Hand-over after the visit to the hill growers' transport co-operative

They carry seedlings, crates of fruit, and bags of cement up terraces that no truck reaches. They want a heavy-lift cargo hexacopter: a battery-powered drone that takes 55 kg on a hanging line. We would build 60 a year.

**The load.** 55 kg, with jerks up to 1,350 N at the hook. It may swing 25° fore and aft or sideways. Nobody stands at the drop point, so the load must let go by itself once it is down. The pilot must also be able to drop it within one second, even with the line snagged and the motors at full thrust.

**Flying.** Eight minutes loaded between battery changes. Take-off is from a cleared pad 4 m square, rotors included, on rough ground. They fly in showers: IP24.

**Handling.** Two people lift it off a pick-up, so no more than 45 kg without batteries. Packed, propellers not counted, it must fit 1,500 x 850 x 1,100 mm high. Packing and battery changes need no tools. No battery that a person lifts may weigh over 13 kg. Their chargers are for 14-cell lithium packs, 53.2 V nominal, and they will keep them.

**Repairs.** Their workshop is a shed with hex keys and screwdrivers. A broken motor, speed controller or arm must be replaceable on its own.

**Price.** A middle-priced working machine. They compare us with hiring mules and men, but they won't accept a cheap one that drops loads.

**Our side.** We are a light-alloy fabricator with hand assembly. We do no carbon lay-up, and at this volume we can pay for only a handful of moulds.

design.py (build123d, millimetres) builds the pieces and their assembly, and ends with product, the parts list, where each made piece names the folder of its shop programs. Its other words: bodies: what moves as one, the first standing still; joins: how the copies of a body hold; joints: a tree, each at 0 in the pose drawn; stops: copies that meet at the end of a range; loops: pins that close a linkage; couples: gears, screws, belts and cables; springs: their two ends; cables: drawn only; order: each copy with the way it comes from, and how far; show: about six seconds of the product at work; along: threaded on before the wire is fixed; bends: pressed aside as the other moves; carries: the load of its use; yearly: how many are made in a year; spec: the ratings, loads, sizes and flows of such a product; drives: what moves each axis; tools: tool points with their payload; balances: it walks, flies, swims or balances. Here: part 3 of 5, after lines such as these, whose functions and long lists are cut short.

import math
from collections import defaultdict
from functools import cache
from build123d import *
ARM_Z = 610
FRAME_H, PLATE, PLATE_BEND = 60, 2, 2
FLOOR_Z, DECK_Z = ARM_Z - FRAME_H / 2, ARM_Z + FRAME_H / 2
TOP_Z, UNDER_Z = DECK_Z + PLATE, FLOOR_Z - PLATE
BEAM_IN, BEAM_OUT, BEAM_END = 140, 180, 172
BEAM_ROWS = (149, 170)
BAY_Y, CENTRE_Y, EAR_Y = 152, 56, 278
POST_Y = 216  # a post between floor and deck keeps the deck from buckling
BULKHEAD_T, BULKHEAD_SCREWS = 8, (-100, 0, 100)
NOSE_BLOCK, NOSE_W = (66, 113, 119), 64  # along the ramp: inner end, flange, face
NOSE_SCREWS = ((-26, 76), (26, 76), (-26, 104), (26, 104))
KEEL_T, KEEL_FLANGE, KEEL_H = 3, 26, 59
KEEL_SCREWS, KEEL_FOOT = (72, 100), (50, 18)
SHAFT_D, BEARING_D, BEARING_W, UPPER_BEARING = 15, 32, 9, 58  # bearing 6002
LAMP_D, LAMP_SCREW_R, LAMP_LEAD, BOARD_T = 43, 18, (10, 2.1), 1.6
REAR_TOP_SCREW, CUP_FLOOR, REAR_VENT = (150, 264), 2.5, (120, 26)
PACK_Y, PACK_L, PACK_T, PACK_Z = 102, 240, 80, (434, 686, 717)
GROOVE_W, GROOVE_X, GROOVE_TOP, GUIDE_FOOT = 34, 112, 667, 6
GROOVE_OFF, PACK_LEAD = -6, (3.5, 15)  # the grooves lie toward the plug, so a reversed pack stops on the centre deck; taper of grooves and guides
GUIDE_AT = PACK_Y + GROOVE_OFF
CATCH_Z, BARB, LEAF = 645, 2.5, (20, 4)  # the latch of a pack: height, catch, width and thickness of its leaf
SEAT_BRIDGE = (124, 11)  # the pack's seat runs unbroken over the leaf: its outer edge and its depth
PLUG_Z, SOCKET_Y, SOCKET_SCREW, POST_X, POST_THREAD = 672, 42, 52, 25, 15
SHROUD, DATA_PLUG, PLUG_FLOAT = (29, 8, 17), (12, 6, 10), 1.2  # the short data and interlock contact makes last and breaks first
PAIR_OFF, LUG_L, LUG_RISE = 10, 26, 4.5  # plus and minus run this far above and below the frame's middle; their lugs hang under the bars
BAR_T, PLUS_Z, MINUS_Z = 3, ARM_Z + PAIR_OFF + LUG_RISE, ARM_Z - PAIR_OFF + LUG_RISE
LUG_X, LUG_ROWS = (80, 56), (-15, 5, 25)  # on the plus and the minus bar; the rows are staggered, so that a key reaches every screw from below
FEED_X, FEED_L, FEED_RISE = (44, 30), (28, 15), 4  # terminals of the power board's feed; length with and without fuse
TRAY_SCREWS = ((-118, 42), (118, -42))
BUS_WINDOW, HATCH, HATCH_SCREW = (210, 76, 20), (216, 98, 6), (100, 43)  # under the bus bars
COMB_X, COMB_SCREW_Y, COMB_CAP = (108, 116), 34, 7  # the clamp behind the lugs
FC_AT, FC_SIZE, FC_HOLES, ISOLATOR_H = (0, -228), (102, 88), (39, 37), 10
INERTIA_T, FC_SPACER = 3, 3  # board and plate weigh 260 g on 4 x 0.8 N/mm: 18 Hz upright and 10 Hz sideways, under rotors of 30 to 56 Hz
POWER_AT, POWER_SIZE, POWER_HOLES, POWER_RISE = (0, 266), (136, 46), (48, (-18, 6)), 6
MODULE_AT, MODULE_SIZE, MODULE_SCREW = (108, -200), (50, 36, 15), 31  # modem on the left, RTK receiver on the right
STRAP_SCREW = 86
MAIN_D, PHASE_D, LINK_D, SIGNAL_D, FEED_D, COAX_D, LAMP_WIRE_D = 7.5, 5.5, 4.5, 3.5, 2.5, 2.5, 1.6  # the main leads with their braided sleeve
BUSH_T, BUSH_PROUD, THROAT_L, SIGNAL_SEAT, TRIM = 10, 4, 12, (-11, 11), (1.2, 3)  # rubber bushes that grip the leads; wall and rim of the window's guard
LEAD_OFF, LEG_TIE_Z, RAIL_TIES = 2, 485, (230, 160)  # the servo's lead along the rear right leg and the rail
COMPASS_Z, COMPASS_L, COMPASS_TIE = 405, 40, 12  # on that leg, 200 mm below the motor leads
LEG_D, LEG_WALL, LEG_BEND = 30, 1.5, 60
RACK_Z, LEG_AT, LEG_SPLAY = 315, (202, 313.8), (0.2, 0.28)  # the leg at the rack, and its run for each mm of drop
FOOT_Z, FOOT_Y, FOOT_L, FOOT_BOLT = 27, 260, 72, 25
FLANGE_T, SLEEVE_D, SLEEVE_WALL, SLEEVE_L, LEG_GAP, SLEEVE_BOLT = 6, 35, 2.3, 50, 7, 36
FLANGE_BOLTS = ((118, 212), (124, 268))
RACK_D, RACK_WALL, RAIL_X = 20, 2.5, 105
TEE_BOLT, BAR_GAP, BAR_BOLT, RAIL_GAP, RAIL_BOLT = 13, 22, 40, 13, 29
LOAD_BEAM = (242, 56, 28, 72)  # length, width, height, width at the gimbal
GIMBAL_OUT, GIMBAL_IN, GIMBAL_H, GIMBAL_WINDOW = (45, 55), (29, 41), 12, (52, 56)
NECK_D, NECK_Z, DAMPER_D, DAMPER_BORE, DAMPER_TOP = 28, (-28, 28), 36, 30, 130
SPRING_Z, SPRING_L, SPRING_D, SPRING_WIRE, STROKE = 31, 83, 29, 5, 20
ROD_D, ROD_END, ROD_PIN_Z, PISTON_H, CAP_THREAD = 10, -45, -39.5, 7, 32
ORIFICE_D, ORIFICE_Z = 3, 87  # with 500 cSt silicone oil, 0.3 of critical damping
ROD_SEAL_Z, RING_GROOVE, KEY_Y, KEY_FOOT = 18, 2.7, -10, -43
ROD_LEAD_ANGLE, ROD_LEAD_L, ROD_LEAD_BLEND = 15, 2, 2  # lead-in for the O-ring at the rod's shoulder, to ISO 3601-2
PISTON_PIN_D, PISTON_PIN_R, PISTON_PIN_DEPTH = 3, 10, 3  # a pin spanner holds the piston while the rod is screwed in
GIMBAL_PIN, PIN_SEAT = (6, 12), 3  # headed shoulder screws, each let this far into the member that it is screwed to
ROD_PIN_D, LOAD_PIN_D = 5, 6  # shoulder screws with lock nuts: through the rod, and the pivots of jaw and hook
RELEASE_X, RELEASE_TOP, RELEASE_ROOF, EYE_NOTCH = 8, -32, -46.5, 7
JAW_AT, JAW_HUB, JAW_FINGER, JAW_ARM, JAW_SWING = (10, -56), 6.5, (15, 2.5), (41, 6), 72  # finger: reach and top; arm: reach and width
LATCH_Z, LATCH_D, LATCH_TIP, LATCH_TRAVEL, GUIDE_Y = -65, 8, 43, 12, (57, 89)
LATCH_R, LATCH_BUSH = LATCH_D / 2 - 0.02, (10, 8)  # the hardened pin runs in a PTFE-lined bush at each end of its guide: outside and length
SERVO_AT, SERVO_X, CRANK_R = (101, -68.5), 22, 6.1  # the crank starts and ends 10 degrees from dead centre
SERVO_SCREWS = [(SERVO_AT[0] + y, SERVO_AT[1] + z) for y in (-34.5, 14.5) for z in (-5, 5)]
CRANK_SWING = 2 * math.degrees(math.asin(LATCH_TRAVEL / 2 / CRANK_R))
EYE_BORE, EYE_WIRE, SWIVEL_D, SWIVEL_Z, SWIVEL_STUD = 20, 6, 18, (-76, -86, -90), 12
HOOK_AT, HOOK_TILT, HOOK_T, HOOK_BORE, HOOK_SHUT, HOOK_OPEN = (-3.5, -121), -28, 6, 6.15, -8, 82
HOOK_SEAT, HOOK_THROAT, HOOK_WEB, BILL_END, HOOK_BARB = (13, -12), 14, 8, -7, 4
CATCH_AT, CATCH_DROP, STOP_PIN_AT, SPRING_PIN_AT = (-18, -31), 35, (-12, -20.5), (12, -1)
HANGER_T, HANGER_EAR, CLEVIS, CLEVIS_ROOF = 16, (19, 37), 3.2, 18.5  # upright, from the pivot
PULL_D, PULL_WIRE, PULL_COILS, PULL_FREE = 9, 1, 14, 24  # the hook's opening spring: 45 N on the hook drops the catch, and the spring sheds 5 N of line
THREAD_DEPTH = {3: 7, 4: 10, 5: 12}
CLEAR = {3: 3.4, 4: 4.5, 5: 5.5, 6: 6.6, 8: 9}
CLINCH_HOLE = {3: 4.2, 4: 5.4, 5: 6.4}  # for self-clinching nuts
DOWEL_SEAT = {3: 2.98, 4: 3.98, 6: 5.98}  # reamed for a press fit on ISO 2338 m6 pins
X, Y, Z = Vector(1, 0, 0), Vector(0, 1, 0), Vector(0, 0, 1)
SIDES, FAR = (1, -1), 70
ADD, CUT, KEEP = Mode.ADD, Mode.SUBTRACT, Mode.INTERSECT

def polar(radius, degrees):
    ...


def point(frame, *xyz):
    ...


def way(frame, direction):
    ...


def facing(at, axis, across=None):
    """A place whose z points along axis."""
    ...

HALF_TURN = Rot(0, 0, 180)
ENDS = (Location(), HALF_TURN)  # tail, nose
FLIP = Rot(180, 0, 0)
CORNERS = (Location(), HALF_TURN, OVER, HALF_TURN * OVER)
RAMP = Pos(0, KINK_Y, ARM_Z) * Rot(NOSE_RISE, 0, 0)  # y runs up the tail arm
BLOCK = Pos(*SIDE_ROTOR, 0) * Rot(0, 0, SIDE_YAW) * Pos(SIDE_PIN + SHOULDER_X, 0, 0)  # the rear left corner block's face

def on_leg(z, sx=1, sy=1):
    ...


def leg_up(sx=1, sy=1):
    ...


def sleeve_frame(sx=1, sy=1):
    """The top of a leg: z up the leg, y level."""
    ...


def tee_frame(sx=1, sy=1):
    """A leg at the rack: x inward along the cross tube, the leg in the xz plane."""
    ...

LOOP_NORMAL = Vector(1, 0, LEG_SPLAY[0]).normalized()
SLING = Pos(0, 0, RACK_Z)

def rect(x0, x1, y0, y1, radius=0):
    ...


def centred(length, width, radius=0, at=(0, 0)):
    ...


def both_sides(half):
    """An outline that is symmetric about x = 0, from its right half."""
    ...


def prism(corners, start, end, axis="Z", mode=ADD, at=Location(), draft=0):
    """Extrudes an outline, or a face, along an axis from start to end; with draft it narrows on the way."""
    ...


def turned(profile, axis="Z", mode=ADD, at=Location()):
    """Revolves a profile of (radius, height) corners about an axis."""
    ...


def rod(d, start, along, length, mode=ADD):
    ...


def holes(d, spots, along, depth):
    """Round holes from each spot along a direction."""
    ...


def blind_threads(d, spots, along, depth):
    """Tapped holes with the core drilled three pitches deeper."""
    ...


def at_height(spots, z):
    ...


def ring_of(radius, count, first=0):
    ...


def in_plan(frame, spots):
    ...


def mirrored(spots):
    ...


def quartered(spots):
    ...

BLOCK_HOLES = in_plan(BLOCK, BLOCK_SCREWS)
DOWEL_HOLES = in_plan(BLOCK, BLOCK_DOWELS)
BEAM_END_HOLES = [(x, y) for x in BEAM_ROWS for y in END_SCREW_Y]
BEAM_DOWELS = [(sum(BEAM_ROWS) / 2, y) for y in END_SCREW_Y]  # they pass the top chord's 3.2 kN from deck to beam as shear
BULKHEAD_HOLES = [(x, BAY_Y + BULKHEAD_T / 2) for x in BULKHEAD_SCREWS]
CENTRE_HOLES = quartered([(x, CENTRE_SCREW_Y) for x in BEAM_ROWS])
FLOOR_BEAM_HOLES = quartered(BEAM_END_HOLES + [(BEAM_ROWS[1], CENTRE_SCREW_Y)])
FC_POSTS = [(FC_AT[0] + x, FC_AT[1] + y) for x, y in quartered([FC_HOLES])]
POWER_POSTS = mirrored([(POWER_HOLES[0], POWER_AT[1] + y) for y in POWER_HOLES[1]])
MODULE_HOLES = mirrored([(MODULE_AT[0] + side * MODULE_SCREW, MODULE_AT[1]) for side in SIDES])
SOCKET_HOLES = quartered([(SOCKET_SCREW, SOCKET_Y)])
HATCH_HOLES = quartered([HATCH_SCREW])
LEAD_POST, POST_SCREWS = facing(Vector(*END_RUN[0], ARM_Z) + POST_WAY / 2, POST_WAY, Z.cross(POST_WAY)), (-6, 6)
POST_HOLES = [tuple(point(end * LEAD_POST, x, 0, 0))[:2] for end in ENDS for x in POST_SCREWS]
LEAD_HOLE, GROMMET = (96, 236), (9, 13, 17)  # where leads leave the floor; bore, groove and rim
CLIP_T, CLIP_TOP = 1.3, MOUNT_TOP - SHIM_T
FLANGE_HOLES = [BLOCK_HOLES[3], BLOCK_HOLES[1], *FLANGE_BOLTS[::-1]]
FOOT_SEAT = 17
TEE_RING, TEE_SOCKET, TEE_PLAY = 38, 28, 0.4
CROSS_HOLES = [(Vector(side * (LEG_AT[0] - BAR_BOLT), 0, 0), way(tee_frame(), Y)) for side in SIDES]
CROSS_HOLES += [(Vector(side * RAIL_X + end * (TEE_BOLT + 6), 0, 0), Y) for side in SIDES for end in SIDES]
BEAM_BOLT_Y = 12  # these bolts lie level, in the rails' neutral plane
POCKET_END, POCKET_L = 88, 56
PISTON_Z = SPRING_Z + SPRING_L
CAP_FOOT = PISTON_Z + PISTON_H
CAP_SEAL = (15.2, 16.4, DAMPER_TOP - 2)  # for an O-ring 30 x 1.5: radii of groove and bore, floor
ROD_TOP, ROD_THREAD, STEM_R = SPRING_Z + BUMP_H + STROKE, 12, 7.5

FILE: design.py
PISTON_PROFILE = [(4, ROD_TOP), (STEM_R, ROD_TOP), (STEM_R, PISTON_Z), (DAMPER_BORE / 2 - 0.1, PISTON_Z), (DAMPER_BORE / 2 - 0.1, PISTON_Z + 2), (13.3, PISTON_Z + 2), (13.3, PISTON_Z + 2 + RING_GROOVE),
                  (DAMPER_BORE / 2 - 0.1, PISTON_Z + 2 + RING_GROOVE), (DAMPER_BORE / 2 - 0.1, CAP_FOOT), (3.4, CAP_FOOT), (3.4, ROD_TOP + ROD_THREAD + 4), (4, ROD_TOP + ROD_THREAD + 4)]
PISTON_PIN_HOLES = at_height(mirrored([(PISTON_PIN_R, 0)]), CAP_FOOT)


@cache
def make_damper_piston():
    """The oil passes it only through the orifice in its hollow stem."""
    with BuildPart() as piston:
        turned(PISTON_PROFILE)
        holes(ORIFICE_D, [(0, 0, ORIFICE_Z)], X, STEM_R)
        holes(PISTON_PIN_D, PISTON_PIN_HOLES, -Z, PISTON_PIN_DEPTH)
    return piston.part


ROD_R = ROD_D / 2 - 0.03
ROD_FOOT = [(0, ROD_END), (ROD_R - 0.8, ROD_END), (ROD_R, ROD_END + 1.5)]
ROD_LEAD = [(ROD_R, ROD_TOP - ROD_LEAD_L, ROD_LEAD_BLEND), (ROD_R - ROD_LEAD_L * math.tan(math.radians(ROD_LEAD_ANGLE)), ROD_TOP)]
ROD_HEAD = [(r, ROD_TOP + z) for r, z in ((3.1, 0), (3.1, 2.5), (4, 2.5), (4, ROD_THREAD - 0.9), (3.1, ROD_THREAD), (0, ROD_THREAD))]  # M8 with its relief
ROD_PIN_BORE = ROD_PIN_D + 0.1


@cache
def make_damper_rod():
    with BuildPart() as stem:
        turned(ROD_FOOT + ROD_LEAD + ROD_HEAD)
        holes(ROD_PIN_BORE, [(-ROD_D, 0, ROD_PIN_Z)], X, 2 * ROD_D)
    return stem.part


CAP_TOP, AIR_ROOM = DAMPER_TOP + 3, (20, 10)  # the air over the oil makes up for the rod's volume
DAMPER_CAP = [(CAP_THREAD / 2 - 1, CAP_FOOT), (CAP_THREAD / 2, CAP_FOOT + 1), (CAP_THREAD / 2, CAP_SEAL[2]), CAP_SEAL[::2], (CAP_SEAL[0], DAMPER_TOP),
              (DAMPER_D / 2, DAMPER_TOP), (DAMPER_D / 2, CAP_TOP - 0.5), (DAMPER_D / 2 - 0.5, CAP_TOP)]
CAP_PIN_HOLES = at_height(mirrored([(13, 0)]), CAP_TOP)


@cache
def make_damper_cap():
    with BuildPart() as cap:
        turned([(0, CAP_FOOT), *DAMPER_CAP, (0, CAP_TOP)])
        holes(AIR_ROOM[0], [(0, 0, CAP_FOOT)], Z, AIR_ROOM[1])
        holes(3, CAP_PIN_HOLES, -Z, 3)  # for a pin spanner
    return cap.part

@cache
def make_damper_spring():
    with BuildPart() as spring:
        turned(rect(SPRING_D / 2 - SPRING_WIRE, SPRING_D / 2, 0, SPRING_L))
    return spring.part


FINGER_Z, GUIDE_Z = JAW_AT[1] + JAW_FINGER[1], (LATCH_Z - 7, LATCH_Z + 7)
JAW_STOP_Y = JAW_AT[0] + (JAW_HUB - (RELEASE_ROOF - JAW_AT[1]) * math.sin(math.radians(45 + JAW_SWING))) / math.cos(math.radians(45 + JAW_SWING))
CHEEK_END, CHEEK_FOOT, WALL_X = JAW_AT[0] + 7, JAW_AT[1] - 7, LATCH_D / 2 + 0.3
RELEASE_NOSE = [(EYE_NOTCH / 2, CHEEK_FOOT, 6), (EYE_NOTCH / 2, RELEASE_ROOF, 3.1), (-EYE_NOTCH / 2, RELEASE_ROOF, 3.1), (-EYE_NOTCH / 2, FINGER_Z), (-14, FINGER_Z, 3), (-14, RELEASE_TOP, 1)]
RELEASE_HEAD = RELEASE_NOSE + [(JAW_STOP_Y, RELEASE_TOP), (JAW_STOP_Y, RELEASE_ROOF - 1, 5), (CHEEK_END, JAW_AT[1] + 2, 4), (CHEEK_END, CHEEK_FOOT, 4)]
RELEASE_WALL = RELEASE_NOSE + [(CHEEK_END, RELEASE_TOP, 4), (45, GUIDE_Z[1], 8), (GUIDE_Y[1], GUIDE_Z[1]), (GUIDE_Y[1], GUIDE_Z[0]), (45, GUIDE_Z[0], 8), (CHEEK_END + 2, CHEEK_FOOT, 8)]
JAW_SLOT = rect(-CLEVIS, CLEVIS, -0.4, CHEEK_END + 6, 2.6)
SERVO_CASE = rect(SERVO_AT[0] - 30, SERVO_AT[0] + 10, SERVO_AT[1] - 10, SERVO_AT[1] + 10, 2)
SERVO_WINDOW = rect(SERVO_AT[0] - 30.8, SERVO_AT[0] + 10.8, SERVO_AT[1] - 10.8, SERVO_AT[1] + 10.8, 4.2)
SERVO_PLATE_T, SERVO_FLOOR, PLATE_START = 4, SERVO_X - 10, SERVO_AT[0] - 39.5
SERVO_PLATE = rect(PLATE_START, SERVO_AT[0] + 20.5, SERVO_AT[1] - 15, SERVO_AT[1] + 15)
RELEASE_GUIDE, RELEASE_LINK = rect(*GUIDE_Y, *GUIDE_Z), rect(PLATE_START, GUIDE_Y[1], *GUIDE_Z)


@cache
def make_release_body():
    with BuildPart() as body:
        prism(RELEASE_HEAD, -RELEASE_X, WALL_X, "X")
        prism(JAW_SLOT, CHEEK_FOOT, RELEASE_ROOF, mode=CUT)
        prism(RELEASE_WALL, WALL_X, RELEASE_X, "X")
        prism(RELEASE_GUIDE, -RELEASE_X, WALL_X, "X")
        prism(RELEASE_LINK, RELEASE_X, SERVO_X, "X")
        prism(SERVO_PLATE, SERVO_X - SERVO_PLATE_T, SERVO_X, "X")
        prism(SERVO_WINDOW, SERVO_FLOOR, SERVO_X, "X", CUT)
        blind_threads(3, [(SERVO_X, *spot) for spot in SERVO_SCREWS], -X, THREAD_DEPTH[3])
        holes(LATCH_BUSH[0], [(0, GUIDE_Y[1], LATCH_Z)], -Y, GUIDE_Y[1] - GUIDE_Y[0] + 2)
        holes(ROD_D, [(0, 0, RELEASE_TOP)], -Z, RELEASE_TOP - ROD_END + 0.5)
        holes(DOWEL_SEAT[4], [(0, KEY_Y, RELEASE_TOP)], -Z, RELEASE_TOP - KEY_FOOT + 2)
        holes(ROD_PIN_D, [(-RELEASE_X, 0, ROD_PIN_Z)], X, 2 * RELEASE_X)
        holes(LOAD_PIN_D, [(-RELEASE_X, *JAW_AT)], X, 2 * RELEASE_X)
    return body.part


@cache
def make_release_jaw():
    """Flat in xy about its pivot. The arm takes 0.26 of the load, and its weight shuts the empty jaw."""
    (finger, top), (reach, width), back = JAW_FINGER, JAW_ARM, polar(JAW_HUB, 45)
    level = LATCH_Z - LATCH_R - JAW_AT[1]
    knee = sum(back) - level
    with BuildPart() as jaw:
        prism([(0, top), (-finger, top, 2), (-finger, top - 4.5, 2), (0, -JAW_HUB)], -HOOK_T / 2, HOOK_T / 2)
        prism([back, (knee, level, 4), (reach, level, 1), (reach, level - width, 3), (knee - 3, level - width - 2, 6), (-back[0], -back[1])], -HOOK_T / 2, HOOK_T / 2)
        Cylinder(JAW_HUB, HOOK_T)
        holes(HOOK_BORE, [(0, 0, -HOOK_T)], Z, 2 * HOOK_T)
    return jaw.part


GROOVE_Y = SERVO_AT[0] - LATCH_TRAVEL / 2
LATCH_PROFILE = [(0, LATCH_TIP), (LATCH_R - 1.5, LATCH_TIP), (LATCH_R, LATCH_TIP + 2.5), (LATCH_R, GUIDE_Y[1]), (8, GUIDE_Y[1]), (8, GROOVE_Y - 2.1), (4, GROOVE_Y - 2.1), (4, GROOVE_Y + 2.1),
                 (8, GROOVE_Y + 2.1), (8, GROOVE_Y + 4.5), (7.5, GROOVE_Y + 5), (0, GROOVE_Y + 5)]


@cache
def make_latch_pin():
    with BuildPart() as pin:
        turned(LATCH_PROFILE, "Y")
    return pin.part


@cache
def make_servo_case():
    """A standard servo case, 40 x 20, in the sling's frame."""
    with BuildPart() as case:
        prism(SERVO_CASE, SERVO_X - 9.5, SERVO_X + 28, "X")
        prism(rect(SERVO_AT[0] - 38, SERVO_AT[0] + 18, SERVO_AT[1] - 10, SERVO_AT[1] + 10, 2), SERVO_X, SERVO_X + 2.5, "X")
        holes(CLEAR[3], [(SERVO_X, *spot) for spot in SERVO_SCREWS], X, 2.5)
        holes(6.1, [(SERVO_X - 9.5, *SERVO_AT)], X, 6)
    return case.part


CRANK_PIN = (SERVO_AT[0] + polar(CRANK_R, 90 + CRANK_SWING / 2)[0], SERVO_AT[1] + polar(CRANK_R, 90 + CRANK_SWING / 2)[1])


@cache
def make_servo_crank():
    with BuildPart() as crank:
        rod(6, (9, *SERVO_AT), X, SERVO_X - 9.5 + 6 - 9)
        rod(10, (9, *SERVO_AT), X, 2.5)
        with BuildSketch(Plane.YZ.offset(9)):
            SlotArc(Edge.make_line(SERVO_AT, CRANK_PIN), 6.5)
        extrude(amount=2.5)
        rod(4, (4.6, *CRANK_PIN), X, 5)
    return crank.part


EYE_Z = FINGER_Z - math.sqrt((EYE_BORE / 2) ** 2 - (HOOK_T / 2) ** 2)  # the eye lies on the finger's edges


@cache
def make_swivel_eye():
    with BuildPart() as eye:
        with Locations(Pos(0, 0, EYE_Z) * Rot(90, 0, 0)):
            Torus((EYE_BORE + EYE_WIRE) / 2, EYE_WIRE / 2)
        turned([(0, SWIVEL_Z[0]), (SWIVEL_D / 2, SWIVEL_Z[0], 2), (SWIVEL_D / 2, SWIVEL_Z[1]), (4.05, SWIVEL_Z[1]), (4.05, SWIVEL_Z[1] + 3), (6.05, SWIVEL_Z[1] + 3), (6.05, SWIVEL_Z[1] + 6.1), (0, SWIVEL_Z[1] + 6.1)])
    return eye.part


@cache
def make_swivel_stud():
    with BuildPart() as stud:
        turned([(0, SWIVEL_Z[2] - SWIVEL_STUD), (4, SWIVEL_Z[2] - SWIVEL_STUD), (4, SWIVEL_Z[1] + 3), (6, SWIVEL_Z[1] + 3), (6, SWIVEL_Z[1] + 6), (0, SWIVEL_Z[1] + 6)])
        prism(hexagon(14), SWIVEL_Z[2], SWIVEL_Z[1] - 0.3)
    return stud.part


TILTED = Rot(0, 0, HOOK_TILT)
BILL_Y = HOOK_SEAT[1] - HOOK_THROAT / 2 - HOOK_WEB
HANGER_TOP = SWIVEL_Z[2] - HOOK_AT[1]
HANGER_PINS = in_plan(TILTED, [CATCH_AT, STOP_PIN_AT])
HANGER_CHEEK = [(CATCH_AT[0] - 6, STOP_PIN_AT[1] + 3, 8), (CATCH_AT[0] - 6, CATCH_AT[1] - 6, 6), (CATCH_AT[0] + 6, CATCH_AT[1] - 6, 6), (0, BILL_Y, 2), (0, -7.5, 3.1), (7.5, -7.5, 4), (7.5, 4, 4)]
HANGER_HORN = [(HANGER_EAR[0] + 4, CLEVIS_ROOF - 1, 3), (HANGER_EAR[0] + 4, HANGER_EAR[1] + 4, 3.5), (HANGER_EAR[0] - 4, HANGER_EAR[1] + 4, 3.5), (HANGER_EAR[0] - 4, HANGER_TOP, 3.1)]
HANGER_PLAN = [(-6, HANGER_TOP, 1), (-10, 8, 10), *in_plan(TILTED, HANGER_CHEEK), (4, 14, 3.1), *HANGER_HORN]


@cache
def make_hook_hanger():
    """Flat in xy about the hook's pivot. Its cheeks close the throat of the shut hook."""
    with BuildPart() as hanger:
        prism(HANGER_PLAN, -HANGER_T / 2, HANGER_T / 2)
        prism(rect(-FAR, FAR, -FAR, CLEVIS_ROOF), -CLEVIS, CLEVIS, mode=CUT)
        for d, spots in ((LOAD_PIN_D, [(0, 0)]), (DOWEL_SEAT[4], HANGER_PINS), (DOWEL_SEAT[3], [HANGER_EAR])):
            holes(d, at_height(spots, -HANGER_T), Z, 2 * HANGER_T)
        holes(8, [(-HOOK_AT[0], HANGER_TOP, 0)], -Y, HANGER_TOP - CLEVIS_ROOF)
    return hanger.part


@cache
def make_cargo_hook():
    """Flat in xy about its pivot, with a barb under the bill for the arming catch."""
    (x, y), inner, outer = HOOK_SEAT, HOOK_THROAT / 2, HOOK_THROAT / 2 + HOOK_WEB
    with BuildPart() as hook:
        prism([(0, y + outer), (x + outer, y + outer, outer - 0.01), (x + outer, BILL_Y, outer - 0.01), (-HOOK_BARB / 2, BILL_Y), (0, BILL_Y - HOOK_BARB), (BILL_END, BILL_Y - HOOK_BARB, 1), (BILL_END, y - inner, 2),
               (x + inner, y - inner, inner - 0.01), (x + inner, y + inner, inner - 0.01), (0, y + inner)], -HOOK_T / 2, HOOK_T / 2)
        Cylinder(7, HOOK_T)
        holes(HOOK_BORE, [(0, 0, -HOOK_T)], Z, 2 * HOOK_T)
        holes(DOWEL_SEAT[3], [(*SPRING_PIN_AT, -HOOK_T)], Z, 2 * HOOK_T)
    return hook.part


CATCH_BORE, CATCH_W = 4.15, 5


@cache
def make_arming_catch():
    """Holds the empty hook shut by its barb. It drops clear when a load pulls the hook home, until its tail meets the stop pin."""
    pivot, barb = Vector(CATCH_AT), BILL_Y - HOOK_BARB
    stop = Vector(STOP_PIN_AT) - pivot
    tail = math.degrees(math.atan2(stop.Y, stop.X) + math.asin((2 + CATCH_W / 2) / stop.length)) + CATCH_DROP
    with BuildPart() as catch:
        prism([(pivot.X, barb - 0.5), (0.25, barb - 0.5), (-1.65, barb + 3.3), (4, barb + 2.5, 2), (6, barb - 0.5 - CATCH_W, 2), (pivot.X, barb - 0.5 - CATCH_W)], -HOOK_T / 2, HOOK_T / 2)
        prism(rect(0, 15, -CATCH_W / 2, CATCH_W / 2, 2), -HOOK_T / 2, HOOK_T / 2, at=Pos(pivot) * Rot(0, 0, tail))
        with Locations(pivot):
            Cylinder(0.5 + CATCH_W, HOOK_T)
        holes(CATCH_BORE, [pivot - Z * HOOK_T], Z, 2 * HOOK_T)
    return catch.part


PULL_Z, PULL_PIN = HANGER_T / 2 + PULL_D / 2 + 0.5, (3, 20)
PULL_ENDS = [Vector(*spot, PULL_Z) for spot in (*in_plan(TILTED, [SPRING_PIN_AT]), HANGER_EAR)]
PULL_L = round((PULL_ENDS[1] - PULL_ENDS[0]).length - PULL_PIN[0], 1)


@cache
def make_hook_spring():
    with BuildPart() as spring:
        turned(rect(PULL_D / 2 - PULL_WIRE, PULL_D / 2, 0, PULL_L))
    return spring.part


@cache
def make_spring_pin():
    """DIN 1469: a grooved pin with a neck for a spring's eye."""
    (d, length), neck = PULL_PIN, PULL_Z + HOOK_T / 2
    with BuildPart() as pin:
        turned([(0, 0), (0.4 * d, 0), (d / 2, 0.5), (d / 2, neck - 0.5), (d / 3, neck - 0.5), (d / 3, neck + 0.5), (d / 2, neck + 0.5), (d / 2, length, 0.8), (0, length)])
    return pin.part


# ---------------------------------------------------------------- batteries and electrics
@cache
def make_battery():
    """Upright about its own middle, with the plug toward -y."""
    (bottom, neck, top), hx, hy = PACK_Z, PACK_L / 2, PACK_T / 2
    (flare, lead), plug_y = PACK_LEAD, SOCKET_Y - PACK_Y
    groove = [(GROOVE_OFF + x, z) for x, z in both_sides([(GROOVE_W / 2 + flare, bottom), (GROOVE_W / 2, bottom + lead), (GROOVE_W / 2, GROOVE_TOP)])]
    with BuildPart() as pack:
        prism(centred(PACK_L, PACK_T, 6), bottom, neck - 1.5)
        prism(centred(PACK_L - 5, PACK_T - 8, 8), neck - 1.5, neck)  # the lid's seam
        prism(centred(PACK_L - 3, PACK_T - 6, 9), neck, top)
        fillet(pack.edges().group_by(Axis.Z)[-1], 3)
        prism([(-70, -hy + 4), (-70, -hy - 14), (-52, -hy - 35, 4), (52, -hy - 35, 4), (70, -hy - 14), (70, -hy + 4)], PLUG_Z, top - 12)
        prism([(-48, -hy + 4), (-40, -hy - 22, 3), (40, -hy - 22, 3), (48, -hy + 4)], top - 12, top - 5)
        prism(centred(36, 11, 2, (0, -hy - 11)), top - 6.5, top, mode=CUT)
        prism(centred(84, 13, 2, (0, hy - 14)), top - 2, top, mode=CUT)  # charge indicator
        prism(centred(44, 16, 2, (-52, neck + 14)), hy - 4.5, hy, "Y", CUT)
        prism(centred(*(size + 2 * PLUG_FLOAT for size in DATA_PLUG[:2]), 0, (0, plug_y)), PLUG_Z, PLUG_Z + DATA_PLUG[2] + 1, mode=CUT)
        prism(centred(PACK_L - 70, 30, 8, (0, bottom - 3)), -hy, hy, "Y", CUT)
        for side in SIDES:
            prism(centred(30, 28, 3, (side * STRAP_SCREW, 0)), top, top + 6)
            holes(4, [(side * STRAP_SCREW, 0, top + 6)], -Z, 8)
            prism(groove, *sorted((side * GROOVE_X, side * hx)), "X", CUT)
            prism([(side * (GROOVE_X - flare), bottom), (side * GROOVE_X, bottom + lead), (side * GROOVE_X, bottom)], GROOVE_OFF - GROOVE_W / 2, GROOVE_OFF + GROOVE_W / 2, "Y", CUT)
            prism(centred(2 * BARB + 2, LEAF[0] + 2, 0, (side * GROOVE_X, GROOVE_OFF)), CATCH_Z - 0.6, CATCH_Z + 10, mode=CUT)
            prism(centred(6, 20, 0, (side * hx, 0)), neck + 12, neck + 22, mode=CUT)
            prism(centred(*(size + 2 * PLUG_FLOAT for size in SHROUD[:2]), 0, (side * POST_X, plug_y)), PLUG_Z, PLUG_Z + SHROUD[2] + 1, mode=CUT)
            prism(centred(22, 3, 0, (side * POST_X, plug_y)), PLUG_Z + 2, PLUG_Z + SHROUD[2] + 2)  # blade
            for face in SIDES:
                holes(9, [(side * (hx - 14), face * (hy - 2), neck + 1)], Z, top - neck)
                prism(centred(hx - 34, 3, 0, (side * (hx / 2 - 8), face * hy)), bottom + 30, neck - 60, mode=CUT)
    return pack.part


@cache
def make_battery_strap():
    top = PACK_Z[2] + 6
    with BuildPart() as strap:
        with BuildSketch(Plane.XZ):
            with BuildLine():
                ThreePointArc((-75, top), (0, top + 24), (75, top))
                Polyline((75, top), (95, top), (95, top + 3), (77, top + 3))
                ThreePointArc((77, top + 3), (0, top + 28), (-77, top + 3))
                Polyline((-77, top + 3), (-95, top + 3), (-95, top), (-75, top))
            make_face()
        extrude(amount=10, both=True)
        holes(CLEAR[4], at_height(mirrored([(STRAP_SCREW, 0)]), top), Z, 3)
    return strap.part


GUIDE_FACE, GUIDE_HALF, GUIDE_END = GROOVE_X + 0.3, GROOVE_W / 2 - 0.3, FLOOR_Z + 6


@cache
def make_battery_guide():
    """At the left end of a pack, about the middle of its groove."""
    top, wing, flare, taper = DECK_Z + GUIDE_FOOT, PACK_L / 2 + 0.6, PACK_LEAD[0], GROOVE_TOP - PACK_LEAD[1]
    with BuildPart() as guide:
        prism(both_sides([(GUIDE_HALF, GUIDE_END), (GUIDE_HALF, taper), (GUIDE_HALF - flare, GROOVE_TOP)]), GUIDE_FACE, BEAM_IN - 0.2, "X")
        prism([(GUIDE_FACE, taper), (GUIDE_FACE + flare, GROOVE_TOP), (GUIDE_FACE, GROOVE_TOP)], -GUIDE_HALF, GUIDE_HALF, "Y", CUT)
        prism([(wing, DECK_Z), (BEAM_OUT - 2, DECK_Z), (BEAM_OUT - 2, top), (PACK_L / 2 + 12, GROOVE_TOP), (wing + flare, GROOVE_TOP), (wing, taper)], -23, 23, "Y")
        prism(rect(BEAM_IN - 0.2, BEAM_OUT, -18, 18), top, GROOVE_TOP, mode=CUT)
        prism(rect(GUIDE_FACE + 3, BEAM_IN, 3 - GUIDE_HALF, GUIDE_HALF - 3), GUIDE_END, taper - 2, mode=CUT)
        holes(CLEAR[4], [(x, 0, DECK_Z) for x in BEAM_ROWS], Z, GUIDE_FOOT)
    return guide.part


@cache
def make_battery_latch():
    """A guide with a leaf whose square barb locks the pack. Its lever comes out under the pack's seat, and a thumb on it lets go."""
    (width, thick), root, pad, tip = LEAF, GUIDE_END + 10, GROOVE_TOP - 3, GROOVE_X - BARB
    (edge, depth), slot = SEAT_BRIDGE, width / 2 + 1.5
    top = GROOVE_TOP - depth - 2
    with BuildPart() as latch:
        add(make_battery_guide())
        prism(rect(GUIDE_FACE, BEAM_IN - 0.2, -GUIDE_HALF, GUIDE_HALF), GUIDE_END, root)
        prism([(GUIDE_FACE, root), (BEAM_IN, root), (BEAM_IN, GROOVE_TOP), (edge, GROOVE_TOP), (edge, GROOVE_TOP - depth, 2), (GUIDE_FACE, GROOVE_TOP - depth)], -slot, slot, "Y", CUT)
        prism([(GUIDE_FACE, root), (GUIDE_FACE + thick + 2, root), (GUIDE_FACE + thick, root + 4), (GUIDE_FACE + thick, top - 5, 2), (edge + 5, top - 5, 4), (edge + 9, pad - 5, 2), (BEAM_IN - 1, pad - 5, 1),
               (BEAM_IN - 1, pad, 2), (edge + 5, pad, 2), (edge + 2, top, 2), (GUIDE_FACE, top), (tip, CATCH_Z + 2), (tip, CATCH_Z), (GUIDE_FACE, CATCH_Z)], -width / 2, width / 2, "Y")
    return latch.part


@cache
def make_battery_socket():
    with BuildPart() as socket:
        prism(centred(2 * SOCKET_SCREW + 14, 26, 4, (0, SOCKET_Y)), TOP_Z, TOP_Z + 4)
        prism(centred(90, 26, 4, (0, SOCKET_Y)), TOP_Z, PLUG_Z - 0.5)
        prism(centred(*DATA_PLUG[:2], 1, (0, SOCKET_Y)), PLUG_Z - 1, PLUG_Z + DATA_PLUG[2])
        for side, z in zip(SIDES, (PLUS_Z, MINUS_Z)):
            prism(centred(*SHROUD[:2], 1, (side * POST_X, SOCKET_Y)), PLUG_Z - 1, PLUG_Z + SHROUD[2])
            prism(centred(25, 5.4, 0, (side * POST_X, SOCKET_Y)), PLUG_Z, PLUG_Z + SHROUD[2], mode=CUT)  # the floating spring contacts in it are not drawn
            rod(16, (side * POST_X, SOCKET_Y, z + BAR_T), Z, TOP_Z - z)
            holes(8, [(side * POST_X, SOCKET_Y, z + BAR_T)], Z, POST_THREAD)
        holes(CLEAR[4], at_height(mirrored([(SOCKET_SCREW, SOCKET_Y)]), TOP_Z), Z, 4)
    return socket.part


def lug_holes(x):
    return [(side * x, side * y) for side in SIDES for y in LUG_ROWS]


def copper_bar(lug_x, feed_x):
    (x0, x1), (y0, y1) = (lug_x - 9, lug_x + 8), (LUG_ROWS[0] - 8, LUG_ROWS[-1] + 8)
    half = [(POST_X - 10, 11, 3), (POST_X - 10, SOCKET_Y + 9, 4), (POST_X + 10, SOCKET_Y + 9, 4), (POST_X + 10, 11, 3), (x0, 11, 3), (x0, y1, 4), (x1, y1, 3), (x1, y0, 3), (x0, y0, 4), (x0, -11, 3)]
    with BuildPart() as bar:
        prism(half + [(-x, -y, r) for x, y, r in half], -BAR_T / 2, BAR_T / 2)
        holes(CLEAR[8], [(side * POST_X, side * SOCKET_Y, -BAR_T) for side in SIDES], Z, 2 * BAR_T)
        holes(CLINCH_HOLE[5], at_height(lug_holes(lug_x), -BAR_T), Z, 2 * BAR_T)
        holes(CLEAR[4], [(feed_x, 0, -BAR_T)], Z, 2 * BAR_T)
    return bar.part


@cache
def make_bus_bar():
    return copper_bar(LUG_X[0], FEED_X[0])


@cache
def make_return_bar():
    return copper_bar(LUG_X[1], FEED_X[1])


@cache
def make_cable_lug():
    with BuildPart() as lug:
        prism([(-6, -6, 6), (12, -6, 2), (12, 6, 2), (-6, 6, 6)], 0, 1.5)
        rod(8, (10, 0, LUG_RISE), X, LUG_L - 10)
        holes(5.3, [(0, 0, 0)], Z, 1.5)
    return lug.part


@cache
def ring_terminal(length):
    with BuildPart() as terminal:
        prism([(-4, -4, 4), (9, -4, 1), (9, 4, 1), (-4, 4, 4)], 0, 0.8)
        rod(2 * FEED_RISE - 0.6, (6, 0, FEED_RISE), X, length - 6)
        holes(4.3, [(0, 0, 0)], Z, 0.8)
    return terminal.part


COMB_TOP, COMB_HALF = ARM_Z + PAIR_OFF, COMB_SCREW_Y + 4
COMB_SEATS = [(pole * y, ARM_Z + pole * PAIR_OFF) for pole in SIDES for y in LUG_ROWS]
COMB_SCREWS = [(sum(COMB_X) / 2, side * COMB_SCREW_Y) for side in SIDES]


@cache
def make_bus_tray():
    """Lines the bay of the bus bars, with a comb at each end in which the main leads lie."""
    with BuildPart() as tray:
        prism(centred(2 * BEAM_IN - 2, 2 * CENTRE_Y - 1), FLOOR_Z, DECK_Z - 0.5)
        prism(centred(2 * BEAM_IN, 2 * CENTRE_Y - 4.2), FLOOR_Z + 1.6, DECK_Z, mode=CUT)
        prism(centred(*BUS_WINDOW), FLOOR_Z, DECK_Z, mode=CUT)
        holes(8, at_height(HATCH_HOLES, FLOOR_Z), Z, 1.6)
        for end in ENDS:
            prism(rect(-COMB_HALF, COMB_HALF, FLOOR_Z, COMB_TOP), *COMB_X, "X", at=end)
            for y, z in COMB_SEATS:
                prism(rect(y - MAIN_D / 2, y + MAIN_D / 2, z - MAIN_D / 2, DECK_Z, MAIN_D / 2 - 0.01), *COMB_X, "X", CUT, end)
            holes(2.3, at_height(in_plan(end, COMB_SCREWS), COMB_TOP), -Z, 12)
        for spot in TRAY_SCREWS:
            rod(8, (*spot, FLOOR_Z), Z, 12)
        holes(2.3, at_height(TRAY_SCREWS, FLOOR_Z), Z, 12)
    return tray.part


@cache
def make_lead_clamp():
    """Presses six main leads into the tray's comb, so that neither pull nor shaking reaches their lugs. The leads are drawn as gripped."""
    with BuildPart() as clamp:
        prism(rect(-COMB_HALF, COMB_HALF, COMB_TOP, COMB_TOP + COMB_CAP), *COMB_X, "X")
        for y, z in COMB_SEATS[len(LUG_ROWS):]:
            prism(rect(y - MAIN_D / 2 + 0.3, y + MAIN_D / 2 - 0.3, z + 2.5, COMB_TOP), *COMB_X, "X")
        holes(MAIN_D, [(COMB_X[0], *seat) for seat in COMB_SEATS], X, COMB_X[1] - COMB_X[0])
        holes(3.2, at_height(COMB_SCREWS, COMB_TOP), Z, COMB_CAP)
    return clamp.part


@cache
def make_bus_hatch():
    with BuildPart() as hatch:
        prism(centred(*HATCH), UNDER_Z - PLATE, UNDER_Z)
        holes(CLEAR[3], at_height(HATCH_HOLES, UNDER_Z), -Z, PLATE)
    return hatch.part


@cache
def make_inertia_plate():
    """Rides on the isolators with the flight controller, and brings their resonance down below the rotors' speed."""
    with BuildPart() as plate:
        prism(centred(*FC_SIZE, 3), 0, INERTIA_T)
        holes(CLEAR[3], at_height(quartered([FC_HOLES]), 0), Z, INERTIA_T)
    return plate.part


def bare_board(size, mounting_holes):
    with BuildPart() as board:
        prism(centred(*size, 3), 0, BOARD_T)
        holes(3.2, at_height(mounting_holes, 0), Z, BOARD_T)
    return board.part


@cache
def make_flight_controller():
    return bare_board(FC_SIZE, quartered([FC_HOLES]))


@cache
def make_power_board():
    return bare_board(POWER_SIZE, [(x, y - POWER_AT[1]) for x, y in POWER_POSTS])


@cache
def make_module_case():
    with BuildPart() as case:
        prism(centred(*MODULE_SIZE[:2], 4), 0, MODULE_SIZE[2])
        prism(centred(2 * MODULE_SCREW + 10, 14, 5), 0, 2.5)
        holes(CLEAR[3], at_height(mirrored([(MODULE_SCREW, 0)]), 0), Z, 2.5)
    return case.part


def stub_antenna(profile):
    with BuildPart() as antenna:
        turned([(0, -8), (2.5, -8), (2.5, 0), *profile])
    return antenna.part


@cache
def make_rtk_antenna():
    return stub_antenna([(11.5, 0), (11.5, 8), (11, 9), (11, 60, 2), (0, 60)])


@cache
def make_telemetry_antenna():
    return stub_antenna([(6.5, 0), (6.5, 22), (5.5, 24), (5, 88, 3), (0, 88)])


@cache
def make_grommet():
    bore, groove, rim = (d / 2 for d in GROMMET)
    with BuildPart() as grommet:
        turned([(bore, -3), (groove - 0.8, -3), (groove + 0.7, -0.5), (groove + 0.7, 0), (groove, 0), (groove, PLATE), (rim, PLATE), (rim, PLATE + 2, 1), (bore, PLATE + 2)])
    return grommet.part


RECEIVER, TIE_Z = (LEG_D / 2 + 17, 20, 66), 22  # reach from the leg's axis, width, length


@cache
def leg_case(length):
    with BuildPart() as case:
        prism(rect(10, RECEIVER[0], -RECEIVER[1] / 2, RECEIVER[1] / 2, 3), -length / 2, length / 2)
        holes(LEG_D, [(0, 0, -length)], Z, 2 * length)
    return case.part


@cache
def make_compass():
    """It bridges the servo's lead."""
    with BuildPart() as case:
        add(leg_case(COMPASS_L))
        prism(rect(0, LEG_D / 2 + LEAD_OFF + 2.2, -2.2, 2.2, 2), -COMPASS_L, COMPASS_L, mode=CUT)
    return case.part


@cache
def make_cable_tie():
    def loop(grow):
        r, corner, reach = LEG_D / 2 + grow, 3 + grow, Vector(RECEIVER[0] - 3, RECEIVER[1] / 2 - 3)
        normal = math.degrees(math.atan2(reach.Y, reach.X) + math.acos((r - corner) / reach.length))
        back = (r + r * math.cos(math.radians(normal))) / math.sin(math.radians(normal))
        front = (r - (RECEIVER[0] + grow) * math.cos(math.radians(normal))) / math.sin(math.radians(normal))
        return [(-r, -back, r - 0.001), (RECEIVER[0] + grow, -front, corner), (RECEIVER[0] + grow, front, corner), (-r, back, r - 0.001)]
    with BuildPart() as tie:
        prism(loop(1.2), -2.3, 2.3)
        prism(loop(0), -2.3, 2.3, mode=CUT)
    return tie.part


@cache
def lead_tie(tube_d):
    """Round a tube and the lead that lies along its +x side."""
    def loop(grow):
        r, lead = tube_d / 2 + grow, SIGNAL_D / 2 + grow
        across, along = polar(1, math.degrees(math.acos((r - lead) / (tube_d / 2 + LEAD_OFF))))
        back = r * (1 + across) / along
        return [(-r, -back, r - 0.001), (r / across, 0, lead), (-r, back, r - 0.001)]
    with BuildPart() as tie:
        prism(loop(1.2), -2.3, 2.3)
        prism(loop(0), -2.3, 2.3, mode=CUT)
    return tie.part


# ---------------------------------------------------------------- standard parts
def hexagon(across_flats):
    return ring_of(across_flats / math.sqrt(3), 6)


CAP_HEADS = {3: (5.5, 2.5), 4: (7, 3), 5: (8.5, 4), 6: (10, 5), 8: (13, 6)}  # head, key
BUTTON_HEADS = {3: (5.7, 1.65, 2), 4: (7.6, 2.2, 2.5), 5: (9.5, 2.75, 3)}  # head, height, key
PAN_HEADS = {2.2: (4.2, 1.8), 2.9: (5.5, 2.4), 3.9: (7.4, 3.2)}
LOCK_NUTS = {4: (7, 3.2, 5), 5: (8, 4.7, 6.2), 6: (10, 5.2, 7)}  # across flats, hexagon, whole


def shank(d, length):
    return [(0, -length), (0.38 * d, -length), (d / 2, 0.12 * d - length), (d / 2, 0)]


@cache
def cap_screw(d, length):
    head, key = CAP_HEADS[d]
    with BuildPart() as screw:
        turned(shank(d, length) + [(head / 2, 0), (head / 2, 0.9 * d), (0.45 * head, d), (0, d)])
        prism(hexagon(key), 0.45 * d, d, mode=CUT)
    return screw.part


@cache
def button_screw(d, length):
    head, height, key = BUTTON_HEADS[d]
    with BuildPart() as screw:
        turned(shank(d, length) + [(head / 2, 0), (head / 2, 0.15 * height), (0.42 * head, 0.55 * height), (0.25 * head, height), (0, height)])
        prism(hexagon(key), 0.4 * height, height, mode=CUT)
    return screw.part


@cache
def countersunk_screw(d, length):
    with BuildPart() as screw:
        turned(shank(d, length)[:-1] + [(d / 2, -0.62 * d), (1.12 * d, 0), (0, 0)])
        prism(hexagon(2), -0.44 * d, 0, mode=CUT)
    return screw.part


@cache
def tapping_screw(d, length):
    head, height = PAN_HEADS[d]
    with BuildPart() as screw:
        turned([(0, -length), (0.1 * d, -length), (d / 2, 0.8 * d - length), (d / 2, 0), (head / 2, 0), (head / 2, 0.58 * height), (0.33 * head, height), (0, height)])
        for size in ((0.5 * head, 0.12 * head), (0.12 * head, 0.5 * head)):
            prism(centred(*size), 0.46 * height, height, mode=CUT)
    return screw.part


SHOULDERS = {5: (4, 8, 9, 4, 2.5), 6: (5, 9.5, 10, 4.5, 3), 8: (6, 11, 13, 5.5, 4)}  # after ISO 7379: thread, its length, head, its height, key
LOW_SHOULDER = (5, 5, 10, 2, 3)


@cache
def shoulder_screw(d, length, sizes=None):
    size, reach, head, height, key = sizes or SHOULDERS[d]
    with BuildPart() as screw:
        turned(shank(size, length + reach)[:-1] + [(size / 2, -length), (d / 2 - 0.02, -length), (d / 2 - 0.02, 0), (head / 2, 0), (head / 2, height - 0.5), (head / 2 - 0.5, height), (0, height)])
        prism(hexagon(key), height - 0.8 * key, height, mode=CUT)
    return screw.part


@cache
def lock_nut(d):
    flats, body, whole = LOCK_NUTS[d]
    with BuildPart() as nut:
        prism(hexagon(flats), 0, body)
        turned([(0, body), (0.47 * flats, body), (0.4 * flats, whole), (0, whole)])
        holes(d, [(0, 0, 0)], Z, whole)
    return nut.part


@cache
def clinch_nut(d):
    body, height = {3: (6.3, 1.5), 4: (7.9, 2), 5: (8.7, 2)}[d]
    with BuildPart() as nut:
        turned([(d / 2, -0.9), (CLINCH_HOLE[d] / 2, -0.9), (CLINCH_HOLE[d] / 2, 0), (body / 2, 0), (body / 2, height), (d / 2, height)])
    return nut.part


@cache
def make_deck_post():
    with BuildPart() as post:
        prism(hexagon(7), 0, FRAME_H)
        holes(4, [(0, 0, 0)], Z, 12)
        holes(4, [(0, 0, FRAME_H)], -Z, 12)
    return post.part


@cache
def plain_ring(bore, outside, z0, z1):
    with BuildPart() as ring:
        turned(rect(bore / 2, outside / 2, z0, z1))
    return ring.part


@cache
def bearing_ring(seat_d, gap):
    """One ring of a deep-groove bearing. The balls are drawn as a rib of the outer ring that runs in the inner ring's race"""
    land, race, middle, half = 10.25 + gap, 9.5 + gap, BEARING_W / 2, 1.5 - gap
    with BuildPart() as ring:
        turned([(seat_d / 2, 0), (land, 0), (land, middle - half), (race, middle - half), (race, middle + half), (land, middle + half), (land, BEARING_W), (seat_d / 2, BEARING_W)])
    return ring.part


@cache
def dowel(d, length):
    with BuildPart() as pin:
        turned([(0, 0), (0.4 * d, 0), (d / 2, 0.1 * d), (d / 2, length - 0.1 * d), (0.4 * d, length), (0, length)])
    return pin.part


@cache
def make_flanged_bush():
    with BuildPart() as bush:
        turned([(4.02, -10), (5, -10), (5, 0), (7.5, 0), (7.5, 1), (4.02, 1)])
    return bush.part


@cache
def make_e_clip():
    with BuildPart() as clip:
        turned(rect(6, 11.5, 0, CLIP_T))
        prism([(0, -5.1), (12, -5.1), (12, 5.1), (0, 5.1)], 0, CLIP_T, mode=CUT)
    return clip.part


@cache
def o_ring(bore, cord):
    with BuildPart() as ring:
        Torus((bore + cord) / 2, cord / 2)
    return ring.part


@cache
def make_isolator():
    with BuildPart() as bobbin:
        turned([(0, -6), (1.5, -6), (1.5, 0), (5, 0), (5, 1), (4, ISOLATOR_H / 2, 6), (5, ISOLATOR_H - 1), (5, ISOLATOR_H), (1.5, ISOLATOR_H), (1.5, ISOLATOR_H - 5), (0, ISOLATOR_H - 5)])
    return bobbin.part


# ---------------------------------------------------------------- where the copies go, and in what order
PLACES, BODIES = defaultdict(list), defaultdict(list, frame=[])
JOINS, JOINTS, STOPS, COUPLES, DRIVES, BENDS, ORDER = [], [], [], [], [], [], []


def xyz(vector):
    return [round(v, 4) for v in vector]


def copy(piece, at, body="frame"):
    PLACES[piece].append(at)
    BODIES[body].append(f"{piece}-{len(PLACES[piece])}")
    return BODIES[body][-1]


def put(steps, names, direction=None, travel=0, **more):
    names = [names] if isinstance(names, str) else names
    steps.append({"put": names, **({"from": xyz(direction), "travel": travel} if direction is not None else {}), **more})
    return names[0] if len(names) == 1 else names


def fit(steps, piece, at, direction=None, travel=0, body="frame"):
    return put(steps, copy(piece, at, body), direction, travel)


def fasten(steps, piece, frame, spots, axis, body="frame", travel=30):
    """Screws or nuts at spots of a frame; axis points from the work to the head."""
    out = way(frame, axis)
    return put(steps, [copy(piece, facing(point(frame, *spot), out), body) for spot in spots], out, travel)


def bolt_through(steps, screw, nut, middle, along, grip, body="frame"):
    fit(steps, screw, facing(middle + along * grip / 2, along), along, grip + 25, body)
    fit(steps, nut, facing(middle - along * grip / 2, -along), -along, 18, body)


def clinch(steps, d, sheet, spots, level=DECK_Z, out=-Z):
    """Self-clinching nuts, pressed into the face of a sheet; under the decks, unless another is named."""
    for spot in spots:
        JOINS.append([fit(steps, f"Clinch nut M{d}", facing((*spot, level), out), out, 10), sheet, "press"])


def group(steps, name, own_steps, direction, travel):
    steps.append({"group": name, "steps": own_steps})
    put(steps, "@" + name, direction, travel)


def nearest(piece, frame):
    """The name of the copy whose origin lies nearest to a frame's."""
    gaps = [(at.position - frame.position).length for at in PLACES[piece]]
    return f"{piece}-{gaps.index(min(gaps)) + 1}"

def dowels(steps, piece, into, spots, level, out):
    """Dowels, driven flush through a plate, with retaining compound."""
    for spot in at_height(quartered(spots), level):
        JOINS.append([fit(steps, piece, facing(spot, -out), out, 25), into(spot), "press"])


def block_dowels(steps, level, out):
    dowels(steps, "Dowel 6x16", lambda spot: nearest("Corner block", Pos(spot)), DOWEL_HOLES, level, out)


def gimbal_screws(steps, along, half, body):
    for side in SIDES:
        fasten(steps, "Gimbal screw 6x12", SLING, [along * side * (half - PIN_SEAT + GIMBAL_PIN[1])], along * side, body)


def joint(name, kind, on, moves, frame, axis, **more):
    JOINTS.append({"name": name, "type": kind, "on": on, "moves": moves, "at": xyz(frame.position), "axis": xyz(way(frame, axis)), **more})


HERE = Location()
CORNER_SIGNS = [(sx, sy) for sx in SIDES for sy in SIDES]

# The rack between the legs, with the gimbal and the damper in its beam
load_beam = fit(ORDER, "Load beam", SLING)
gimbal = []
fit(gimbal, "Gimbal ring", SLING, body="gimbal")
damper = fit(gimbal, "Damper body", SLING, Z, 45, "damper")
fit(gimbal, "Rod ring", SLING * Pos(0, 0, ROD_SEAL_Z + RING_GROOVE / 2), Z, 120, "damper")
gimbal_screws(gimbal, X, NECK_D / 2, "damper")
group(ORDER, "gimbal", gimbal, Z, 50)
gimbal_screws(ORDER, Y, GIMBAL_OUT[1] / 2, "gimbal")
bump = fit(ORDER, "Bump stop", SLING * Pos(0, 0, SPRING_Z), Z, 110, "damper")
JOINS.append([bump, damper, "glue"])
spring = fit(ORDER, "Damper spring", SLING * Pos(0, 0, SPRING_Z), Z, 110, "damper")
plunger = []
piston = fit(plunger, "Damper piston", SLING, body="release")
fit(plunger, "Piston ring", SLING * Pos(0, 0, PISTON_Z + 2 + RING_GROOVE / 2), Z, 12, "release")
group(ORDER, "plunger", plunger, Z, 80)
fit(ORDER, "Damper rod", SLING, -Z, 110, "release")  # oiled, thread first, so that its cross hole never passes the ring; tightened to 3 N m
plug = []  # the damper is filled to the piston's top with 33 ml of silicone oil, which is not drawn
cap = fit(plug, "Damper cap", SLING, body="damper")
fit(plug, "Cap ring", SLING * Pos(0, 0, DAMPER_TOP - 1), -Z, 12, "damper")
group(ORDER, "damper cap", plug, Z, 15)
for sx in SIDES:
    fit(ORDER, "Rack rail", Pos(sx * RAIL_X, 0, RACK_Z), Y, 400)
    for sy in SIDES:
        bolt_through(ORDER, "Cap screw M4x40", "Lock nut M4", Vector(sx * (LOAD_BEAM[0] / 2 + POCKET_END) / 2, sy * BEAM_BOLT_Y, RACK_Z), X * sx, LOAD_BEAM[0] / 2 - POCKET_END)
for sx, sy in CORNER_SIGNS:
    tee = Pos(sx * RAIL_X, sy * LEG_AT[1], RACK_Z) * Location(Plane((0, 0, 0), X * -sx, Z * (sx * sy)))
    fit(ORDER, "Rail tee", tee, Y * sy, 40)
    bolt_through(ORDER, "Cap screw M4x35", "Lock nut M4", point(tee, 0, RAIL_BOLT, 0), Z, TEE_SOCKET + 1)
for end, sy in zip(ENDS, SIDES):
    fit(ORDER, "Cross tube", end * Pos(0, LEG_AT[1], RACK_Z), X, 330)
    for middle, _ in CROSS_HOLES[2:]:
        bolt_through(ORDER, "Cap screw M4x35", "Lock nut M4", Vector(middle.X, sy * LEG_AT[1], RACK_Z), Y * sy, TEE_SOCKET + 1)

# Landing loops
for end, sx in zip(ENDS, SIDES):
    gear = []
    fit(gear, "Landing loop", end)
    for sy in SIDES:
        up, across = leg_up(sx, sy), way(tee_frame(sx, sy), Y) * -(sx * sy)
        fit(gear, "Leg tee", tee_frame(sx, sy), up, 300)
        for side in SIDES:
            bolt_through(gear, "Cap screw M4x45", "Lock nut M4", on_leg(RACK_Z, sx, sy) + up * side * TEE_BOLT, across, TEE_RING + 1)
        socket = []
        flange = fit(socket, "Leg flange", Pos(0, 0, UNDER_Z - FLANGE_T / 2) * Location(Plane((0, 0, 0), X * sx, Z * (sx * sy))))
        JOINS.append([fit(socket, "Leg sleeve", sleeve_frame(sx, sy), -Z, 20), flange, "weld"])  # TIG fillet all round
        group(gear, f"leg socket {sx} {sy}", socket, up, 60)
        bolt_through(gear, "Cap screw M5x45", "Lock nut M5", point(sleeve_frame(sx, sy), 0, 0, -SLEEVE_BOLT), way(sleeve_frame(sx, sy), Y) * -(sx * sy), SLEEVE_D)
        out, middle = way(end, LOOP_NORMAL), Vector(sx * on_leg(FOOT_Z).X, sy * FOOT_Y, FOOT_Z)
        for side in SIDES:
            fit(gear, "Foot shell", facing(middle, out * side, Y), out * side, 30)
        for side in SIDES:
            bolt_through(gear, "Cap screw M4x40", "Lock nut M4", middle + Y * side * FOOT_BOLT, out, 2 * FOOT_SEAT)
    group(ORDER, f"landing loop {sx}", gear, X * sx, 50)
    for sy in SIDES:
        bolt_through(ORDER, "Cap screw M4x35", "Lock nut M4", point(tee_frame(sx, sy), BAR_BOLT, 0, 0), way(tee_frame(sx, sy), Y) * -(sx * sy), TEE_SOCKET + 1)

# Centre frame
hull = []
floor = fit(hull, "Floor", HERE)
for spot in quartered([LEAD_HOLE]):
    JOINS.append([fit(hull, "Grommet", Pos(*spot, UNDER_Z), Z, 15), floor, "snap"])
clinch(hull, 3, floor, HATCH_HOLES, FLOOR_Z, Z)
beams = [fit(hull, "Side beam", end, Z, 70) for end in ENDS]
for end, beam in zip(ENDS, beams):
    for sy in SIDES:
        seat = end * facing((0, sy * (BEAM_END + BUSH_PROUD), ARM_Z), Y * -sy, X)
        JOINS.append([fit(hull, "Duct bush", seat, -way(seat, Z), 15), beam, "glue"])
fasten(hull, "Button screw M4x8", HERE, at_height(FLOOR_BEAM_HOLES, UNDER_Z), -Z)
for end, name in zip(ENDS, ("tail", "nose")):
    keel, ramp = [], end * RAMP
    fit(keel, "Nose block", ramp)
    for piece, side in (("Left keel", 1), ("Right keel", -1)):
        fit(keel, piece, end, way(end, X * side), 30)
        fasten(keel, "Button screw M4x8", ramp, [(side * (NOSE_W / 2 + KEEL_T), s, 0) for s in KEEL_SCREWS], X * side)
    fit(keel, "Bulkhead", end, way(end, -Y), 20)
    fasten(keel, "Button screw M4x10", end, [(x, BAY_Y + BULKHEAD_T + KEEL_T, ARM_Z + z) for x, z in quartered([KEEL_FOOT])], Y)
    group(hull, name + " keel", keel, way(ramp, Z), 90)
    fit(hull, "Deck post", end * Pos(0, POST_Y, FLOOR_Z), Z, 70)
    fasten(hull, "Button screw M4x10", end, at_height(BULKHEAD_HOLES + [(0, POST_Y)], UNDER_Z), -Z)
    fasten(hull, "Button screw M4x10", ramp, at_height(NOSE_SCREWS, -FRAME_H / 2 - PLATE), -Z)
for corner in CORNERS:
    fit(hull, "Corner block", corner * Pos(0, 0, ARM_Z) * BLOCK, Z, 70)
block_dowels(hull, UNDER_Z, -Z)
fasten(hull, "Button screw M5x12", HERE, at_height(quartered(BLOCK_HOLES[::2]), UNDER_Z), -Z)
fit(hull, "Bus tray", HERE, Z, 70)
fasten(hull, "Tapping screw 2.9x13", HERE, at_height(TRAY_SCREWS, UNDER_Z), -Z)
for end, beam in zip(ENDS, beams):
    JOINS.append([fit(hull, "Window guard", end, way(end, -X), 10), beam, "snap"])
    fit(hull, "Lead post", end * LEAD_POST, Z, 70)
fasten(hull, "Tapping screw 2.9x9.5", HERE, at_height(POST_HOLES, UNDER_Z), -Z)
# Each arm's harness is laid while the frame is open: lugs first, in through its block and along the beam into the comb; its plug is left hanging outside
for end in ENDS:
    fit(hull, "Lead clamp", end, Z, 40)
    fasten(hull, "Tapping screw 2.9x13", end, at_height(COMB_SCREWS, COMB_TOP + COMB_CAP), Z)
group(ORDER, "hull", hull, Z, 100)
fasten(ORDER, "Button screw M5x16", HERE, at_height(quartered(FLANGE_HOLES), UNDER_Z - FLANGE_T), -Z)
fasten(ORDER, "Lock nut M5", HERE, at_height(quartered(FLANGE_BOLTS), FLOOR_Z), Z)

# Battery sockets and bus bars under the centre deck
bus = []
clinch(bus, 4, fit(bus, "Centre deck", HERE), SOCKET_HOLES)
for end in ENDS:
    fit(bus, "Battery socket", end, Z, 50)
    fasten(bus, "Button screw M4x10", end, at_height(mirrored([(SOCKET_SCREW, SOCKET_Y)]), TOP_Z + 4), Z)
BARS = list(zip(("Bus bar", "Return bar"), SIDES, (PLUS_Z, MINUS_Z), LUG_X, FEED_X, ("Fused terminal", "Ring terminal")))
for piece, pole, z, lug_x, feed_x, feed in BARS:
    bar = []
    clinch(bar, 5, fit(bar, piece, Pos(0, 0, z + BAR_T / 2) * (HERE if pole > 0 else FLIP)), [(x, pole * y) for x, y in lug_holes(lug_x)], z + BAR_T, Z)
    fit(bar, feed, Pos(feed_x, 0, z + BAR_T) * Rot(0, 0, 90), Z, 15)
    bolt_through(bar, "Button screw M4x10", "Lock nut M4", Vector(feed_x, 0, z + (BAR_T + 0.8) / 2), Z, BAR_T + 0.8)
    group(bus, piece.lower(), bar, -Z, 60)
    fasten(bus, "Cap screw M8x16", HERE, [(side * pole * POST_X, side * SOCKET_Y, z) for side in SIDES], -Z)
group(ORDER, "power bus", bus, Z, 70)
fasten(ORDER, "Button screw M4x8", HERE, at_height(CENTRE_HOLES, TOP_Z), Z)
# The lugs are screwed up to the bars through the floor's window, where they can be checked at any time; unscrewed, they let the centre deck lift out
for _, pole, z, lug_x, *_ in BARS:
    for end in ENDS:
        inward = way(end, -X) * (lug_x + LUG_L - BUS_WINDOW[0] / 2 + 8) * (pole > 0)
        put(ORDER, [copy("Cable lug", end * Pos(lug_x, pole * y, z) * FLIP) for y in LUG_ROWS], path=[[0, 0, -4], xyz(inward - Z * 12), [0, 0, -60]])
    fasten(ORDER, "Button screw M5x8", HERE, [(x, pole * y, z - 1.5) for x, y in lug_holes(lug_x)], -Z, travel=60)
fit(ORDER, "Bus hatch", HERE, -Z, 20)
fasten(ORDER, "Button screw M3x8", HERE, at_height(HATCH_HOLES, UNDER_Z - PLATE), -Z)

# Decks and horns
rear = []
rear_deck = fit(rear, "Rear deck", HERE)
for spot in POWER_POSTS:
    JOINS.append([fit(rear, "Standoff M3x8", Pos(*spot, DECK_Z), -Z, 15), rear_deck, "press"])
clinch(rear, 3, rear_deck, mirrored([REAR_TOP_SCREW]))
group(ORDER, "rear deck", rear, way(RAMP, Z), 30)
front = []
clinch(front, 3, fit(front, "Front deck", HALF_TURN), FC_POSTS + MODULE_HOLES)
group(ORDER, "front deck", front, way(HALF_TURN * RAMP, Z), 30)
block_dowels(ORDER, TOP_Z, Z)
dowels(ORDER, "Dowel 6x8", lambda spot: beams[spot[0] < 0], BEAM_DOWELS, TOP_Z, Z)
for end, guide in zip(ENDS, ("Battery guide", "Battery latch")):
    fasten(ORDER, "Button screw M5x12", end, at_height(mirrored(BLOCK_HOLES), TOP_Z), Z)
    fasten(ORDER, "Button screw M4x8", end, at_height(mirrored(BEAM_END_HOLES), TOP_Z), Z)
    fasten(ORDER, "Button screw M4x10", end, at_height(BULKHEAD_HOLES + [(0, POST_Y)], TOP_Z), Z)
    fasten(ORDER, "Button screw M4x10", end * RAMP, at_height(NOSE_SCREWS, FRAME_H / 2 + PLATE), Z)
    put(ORDER, [copy(guide, end * Pos(0, sy * GUIDE_AT, 0)) for sy in SIDES], Z, 100)
    fasten(ORDER, "Button screw M4x12", end, [(x, sy * GUIDE_AT, DECK_Z + GUIDE_FOOT) for x in BEAM_ROWS for sy in SIDES], Z)
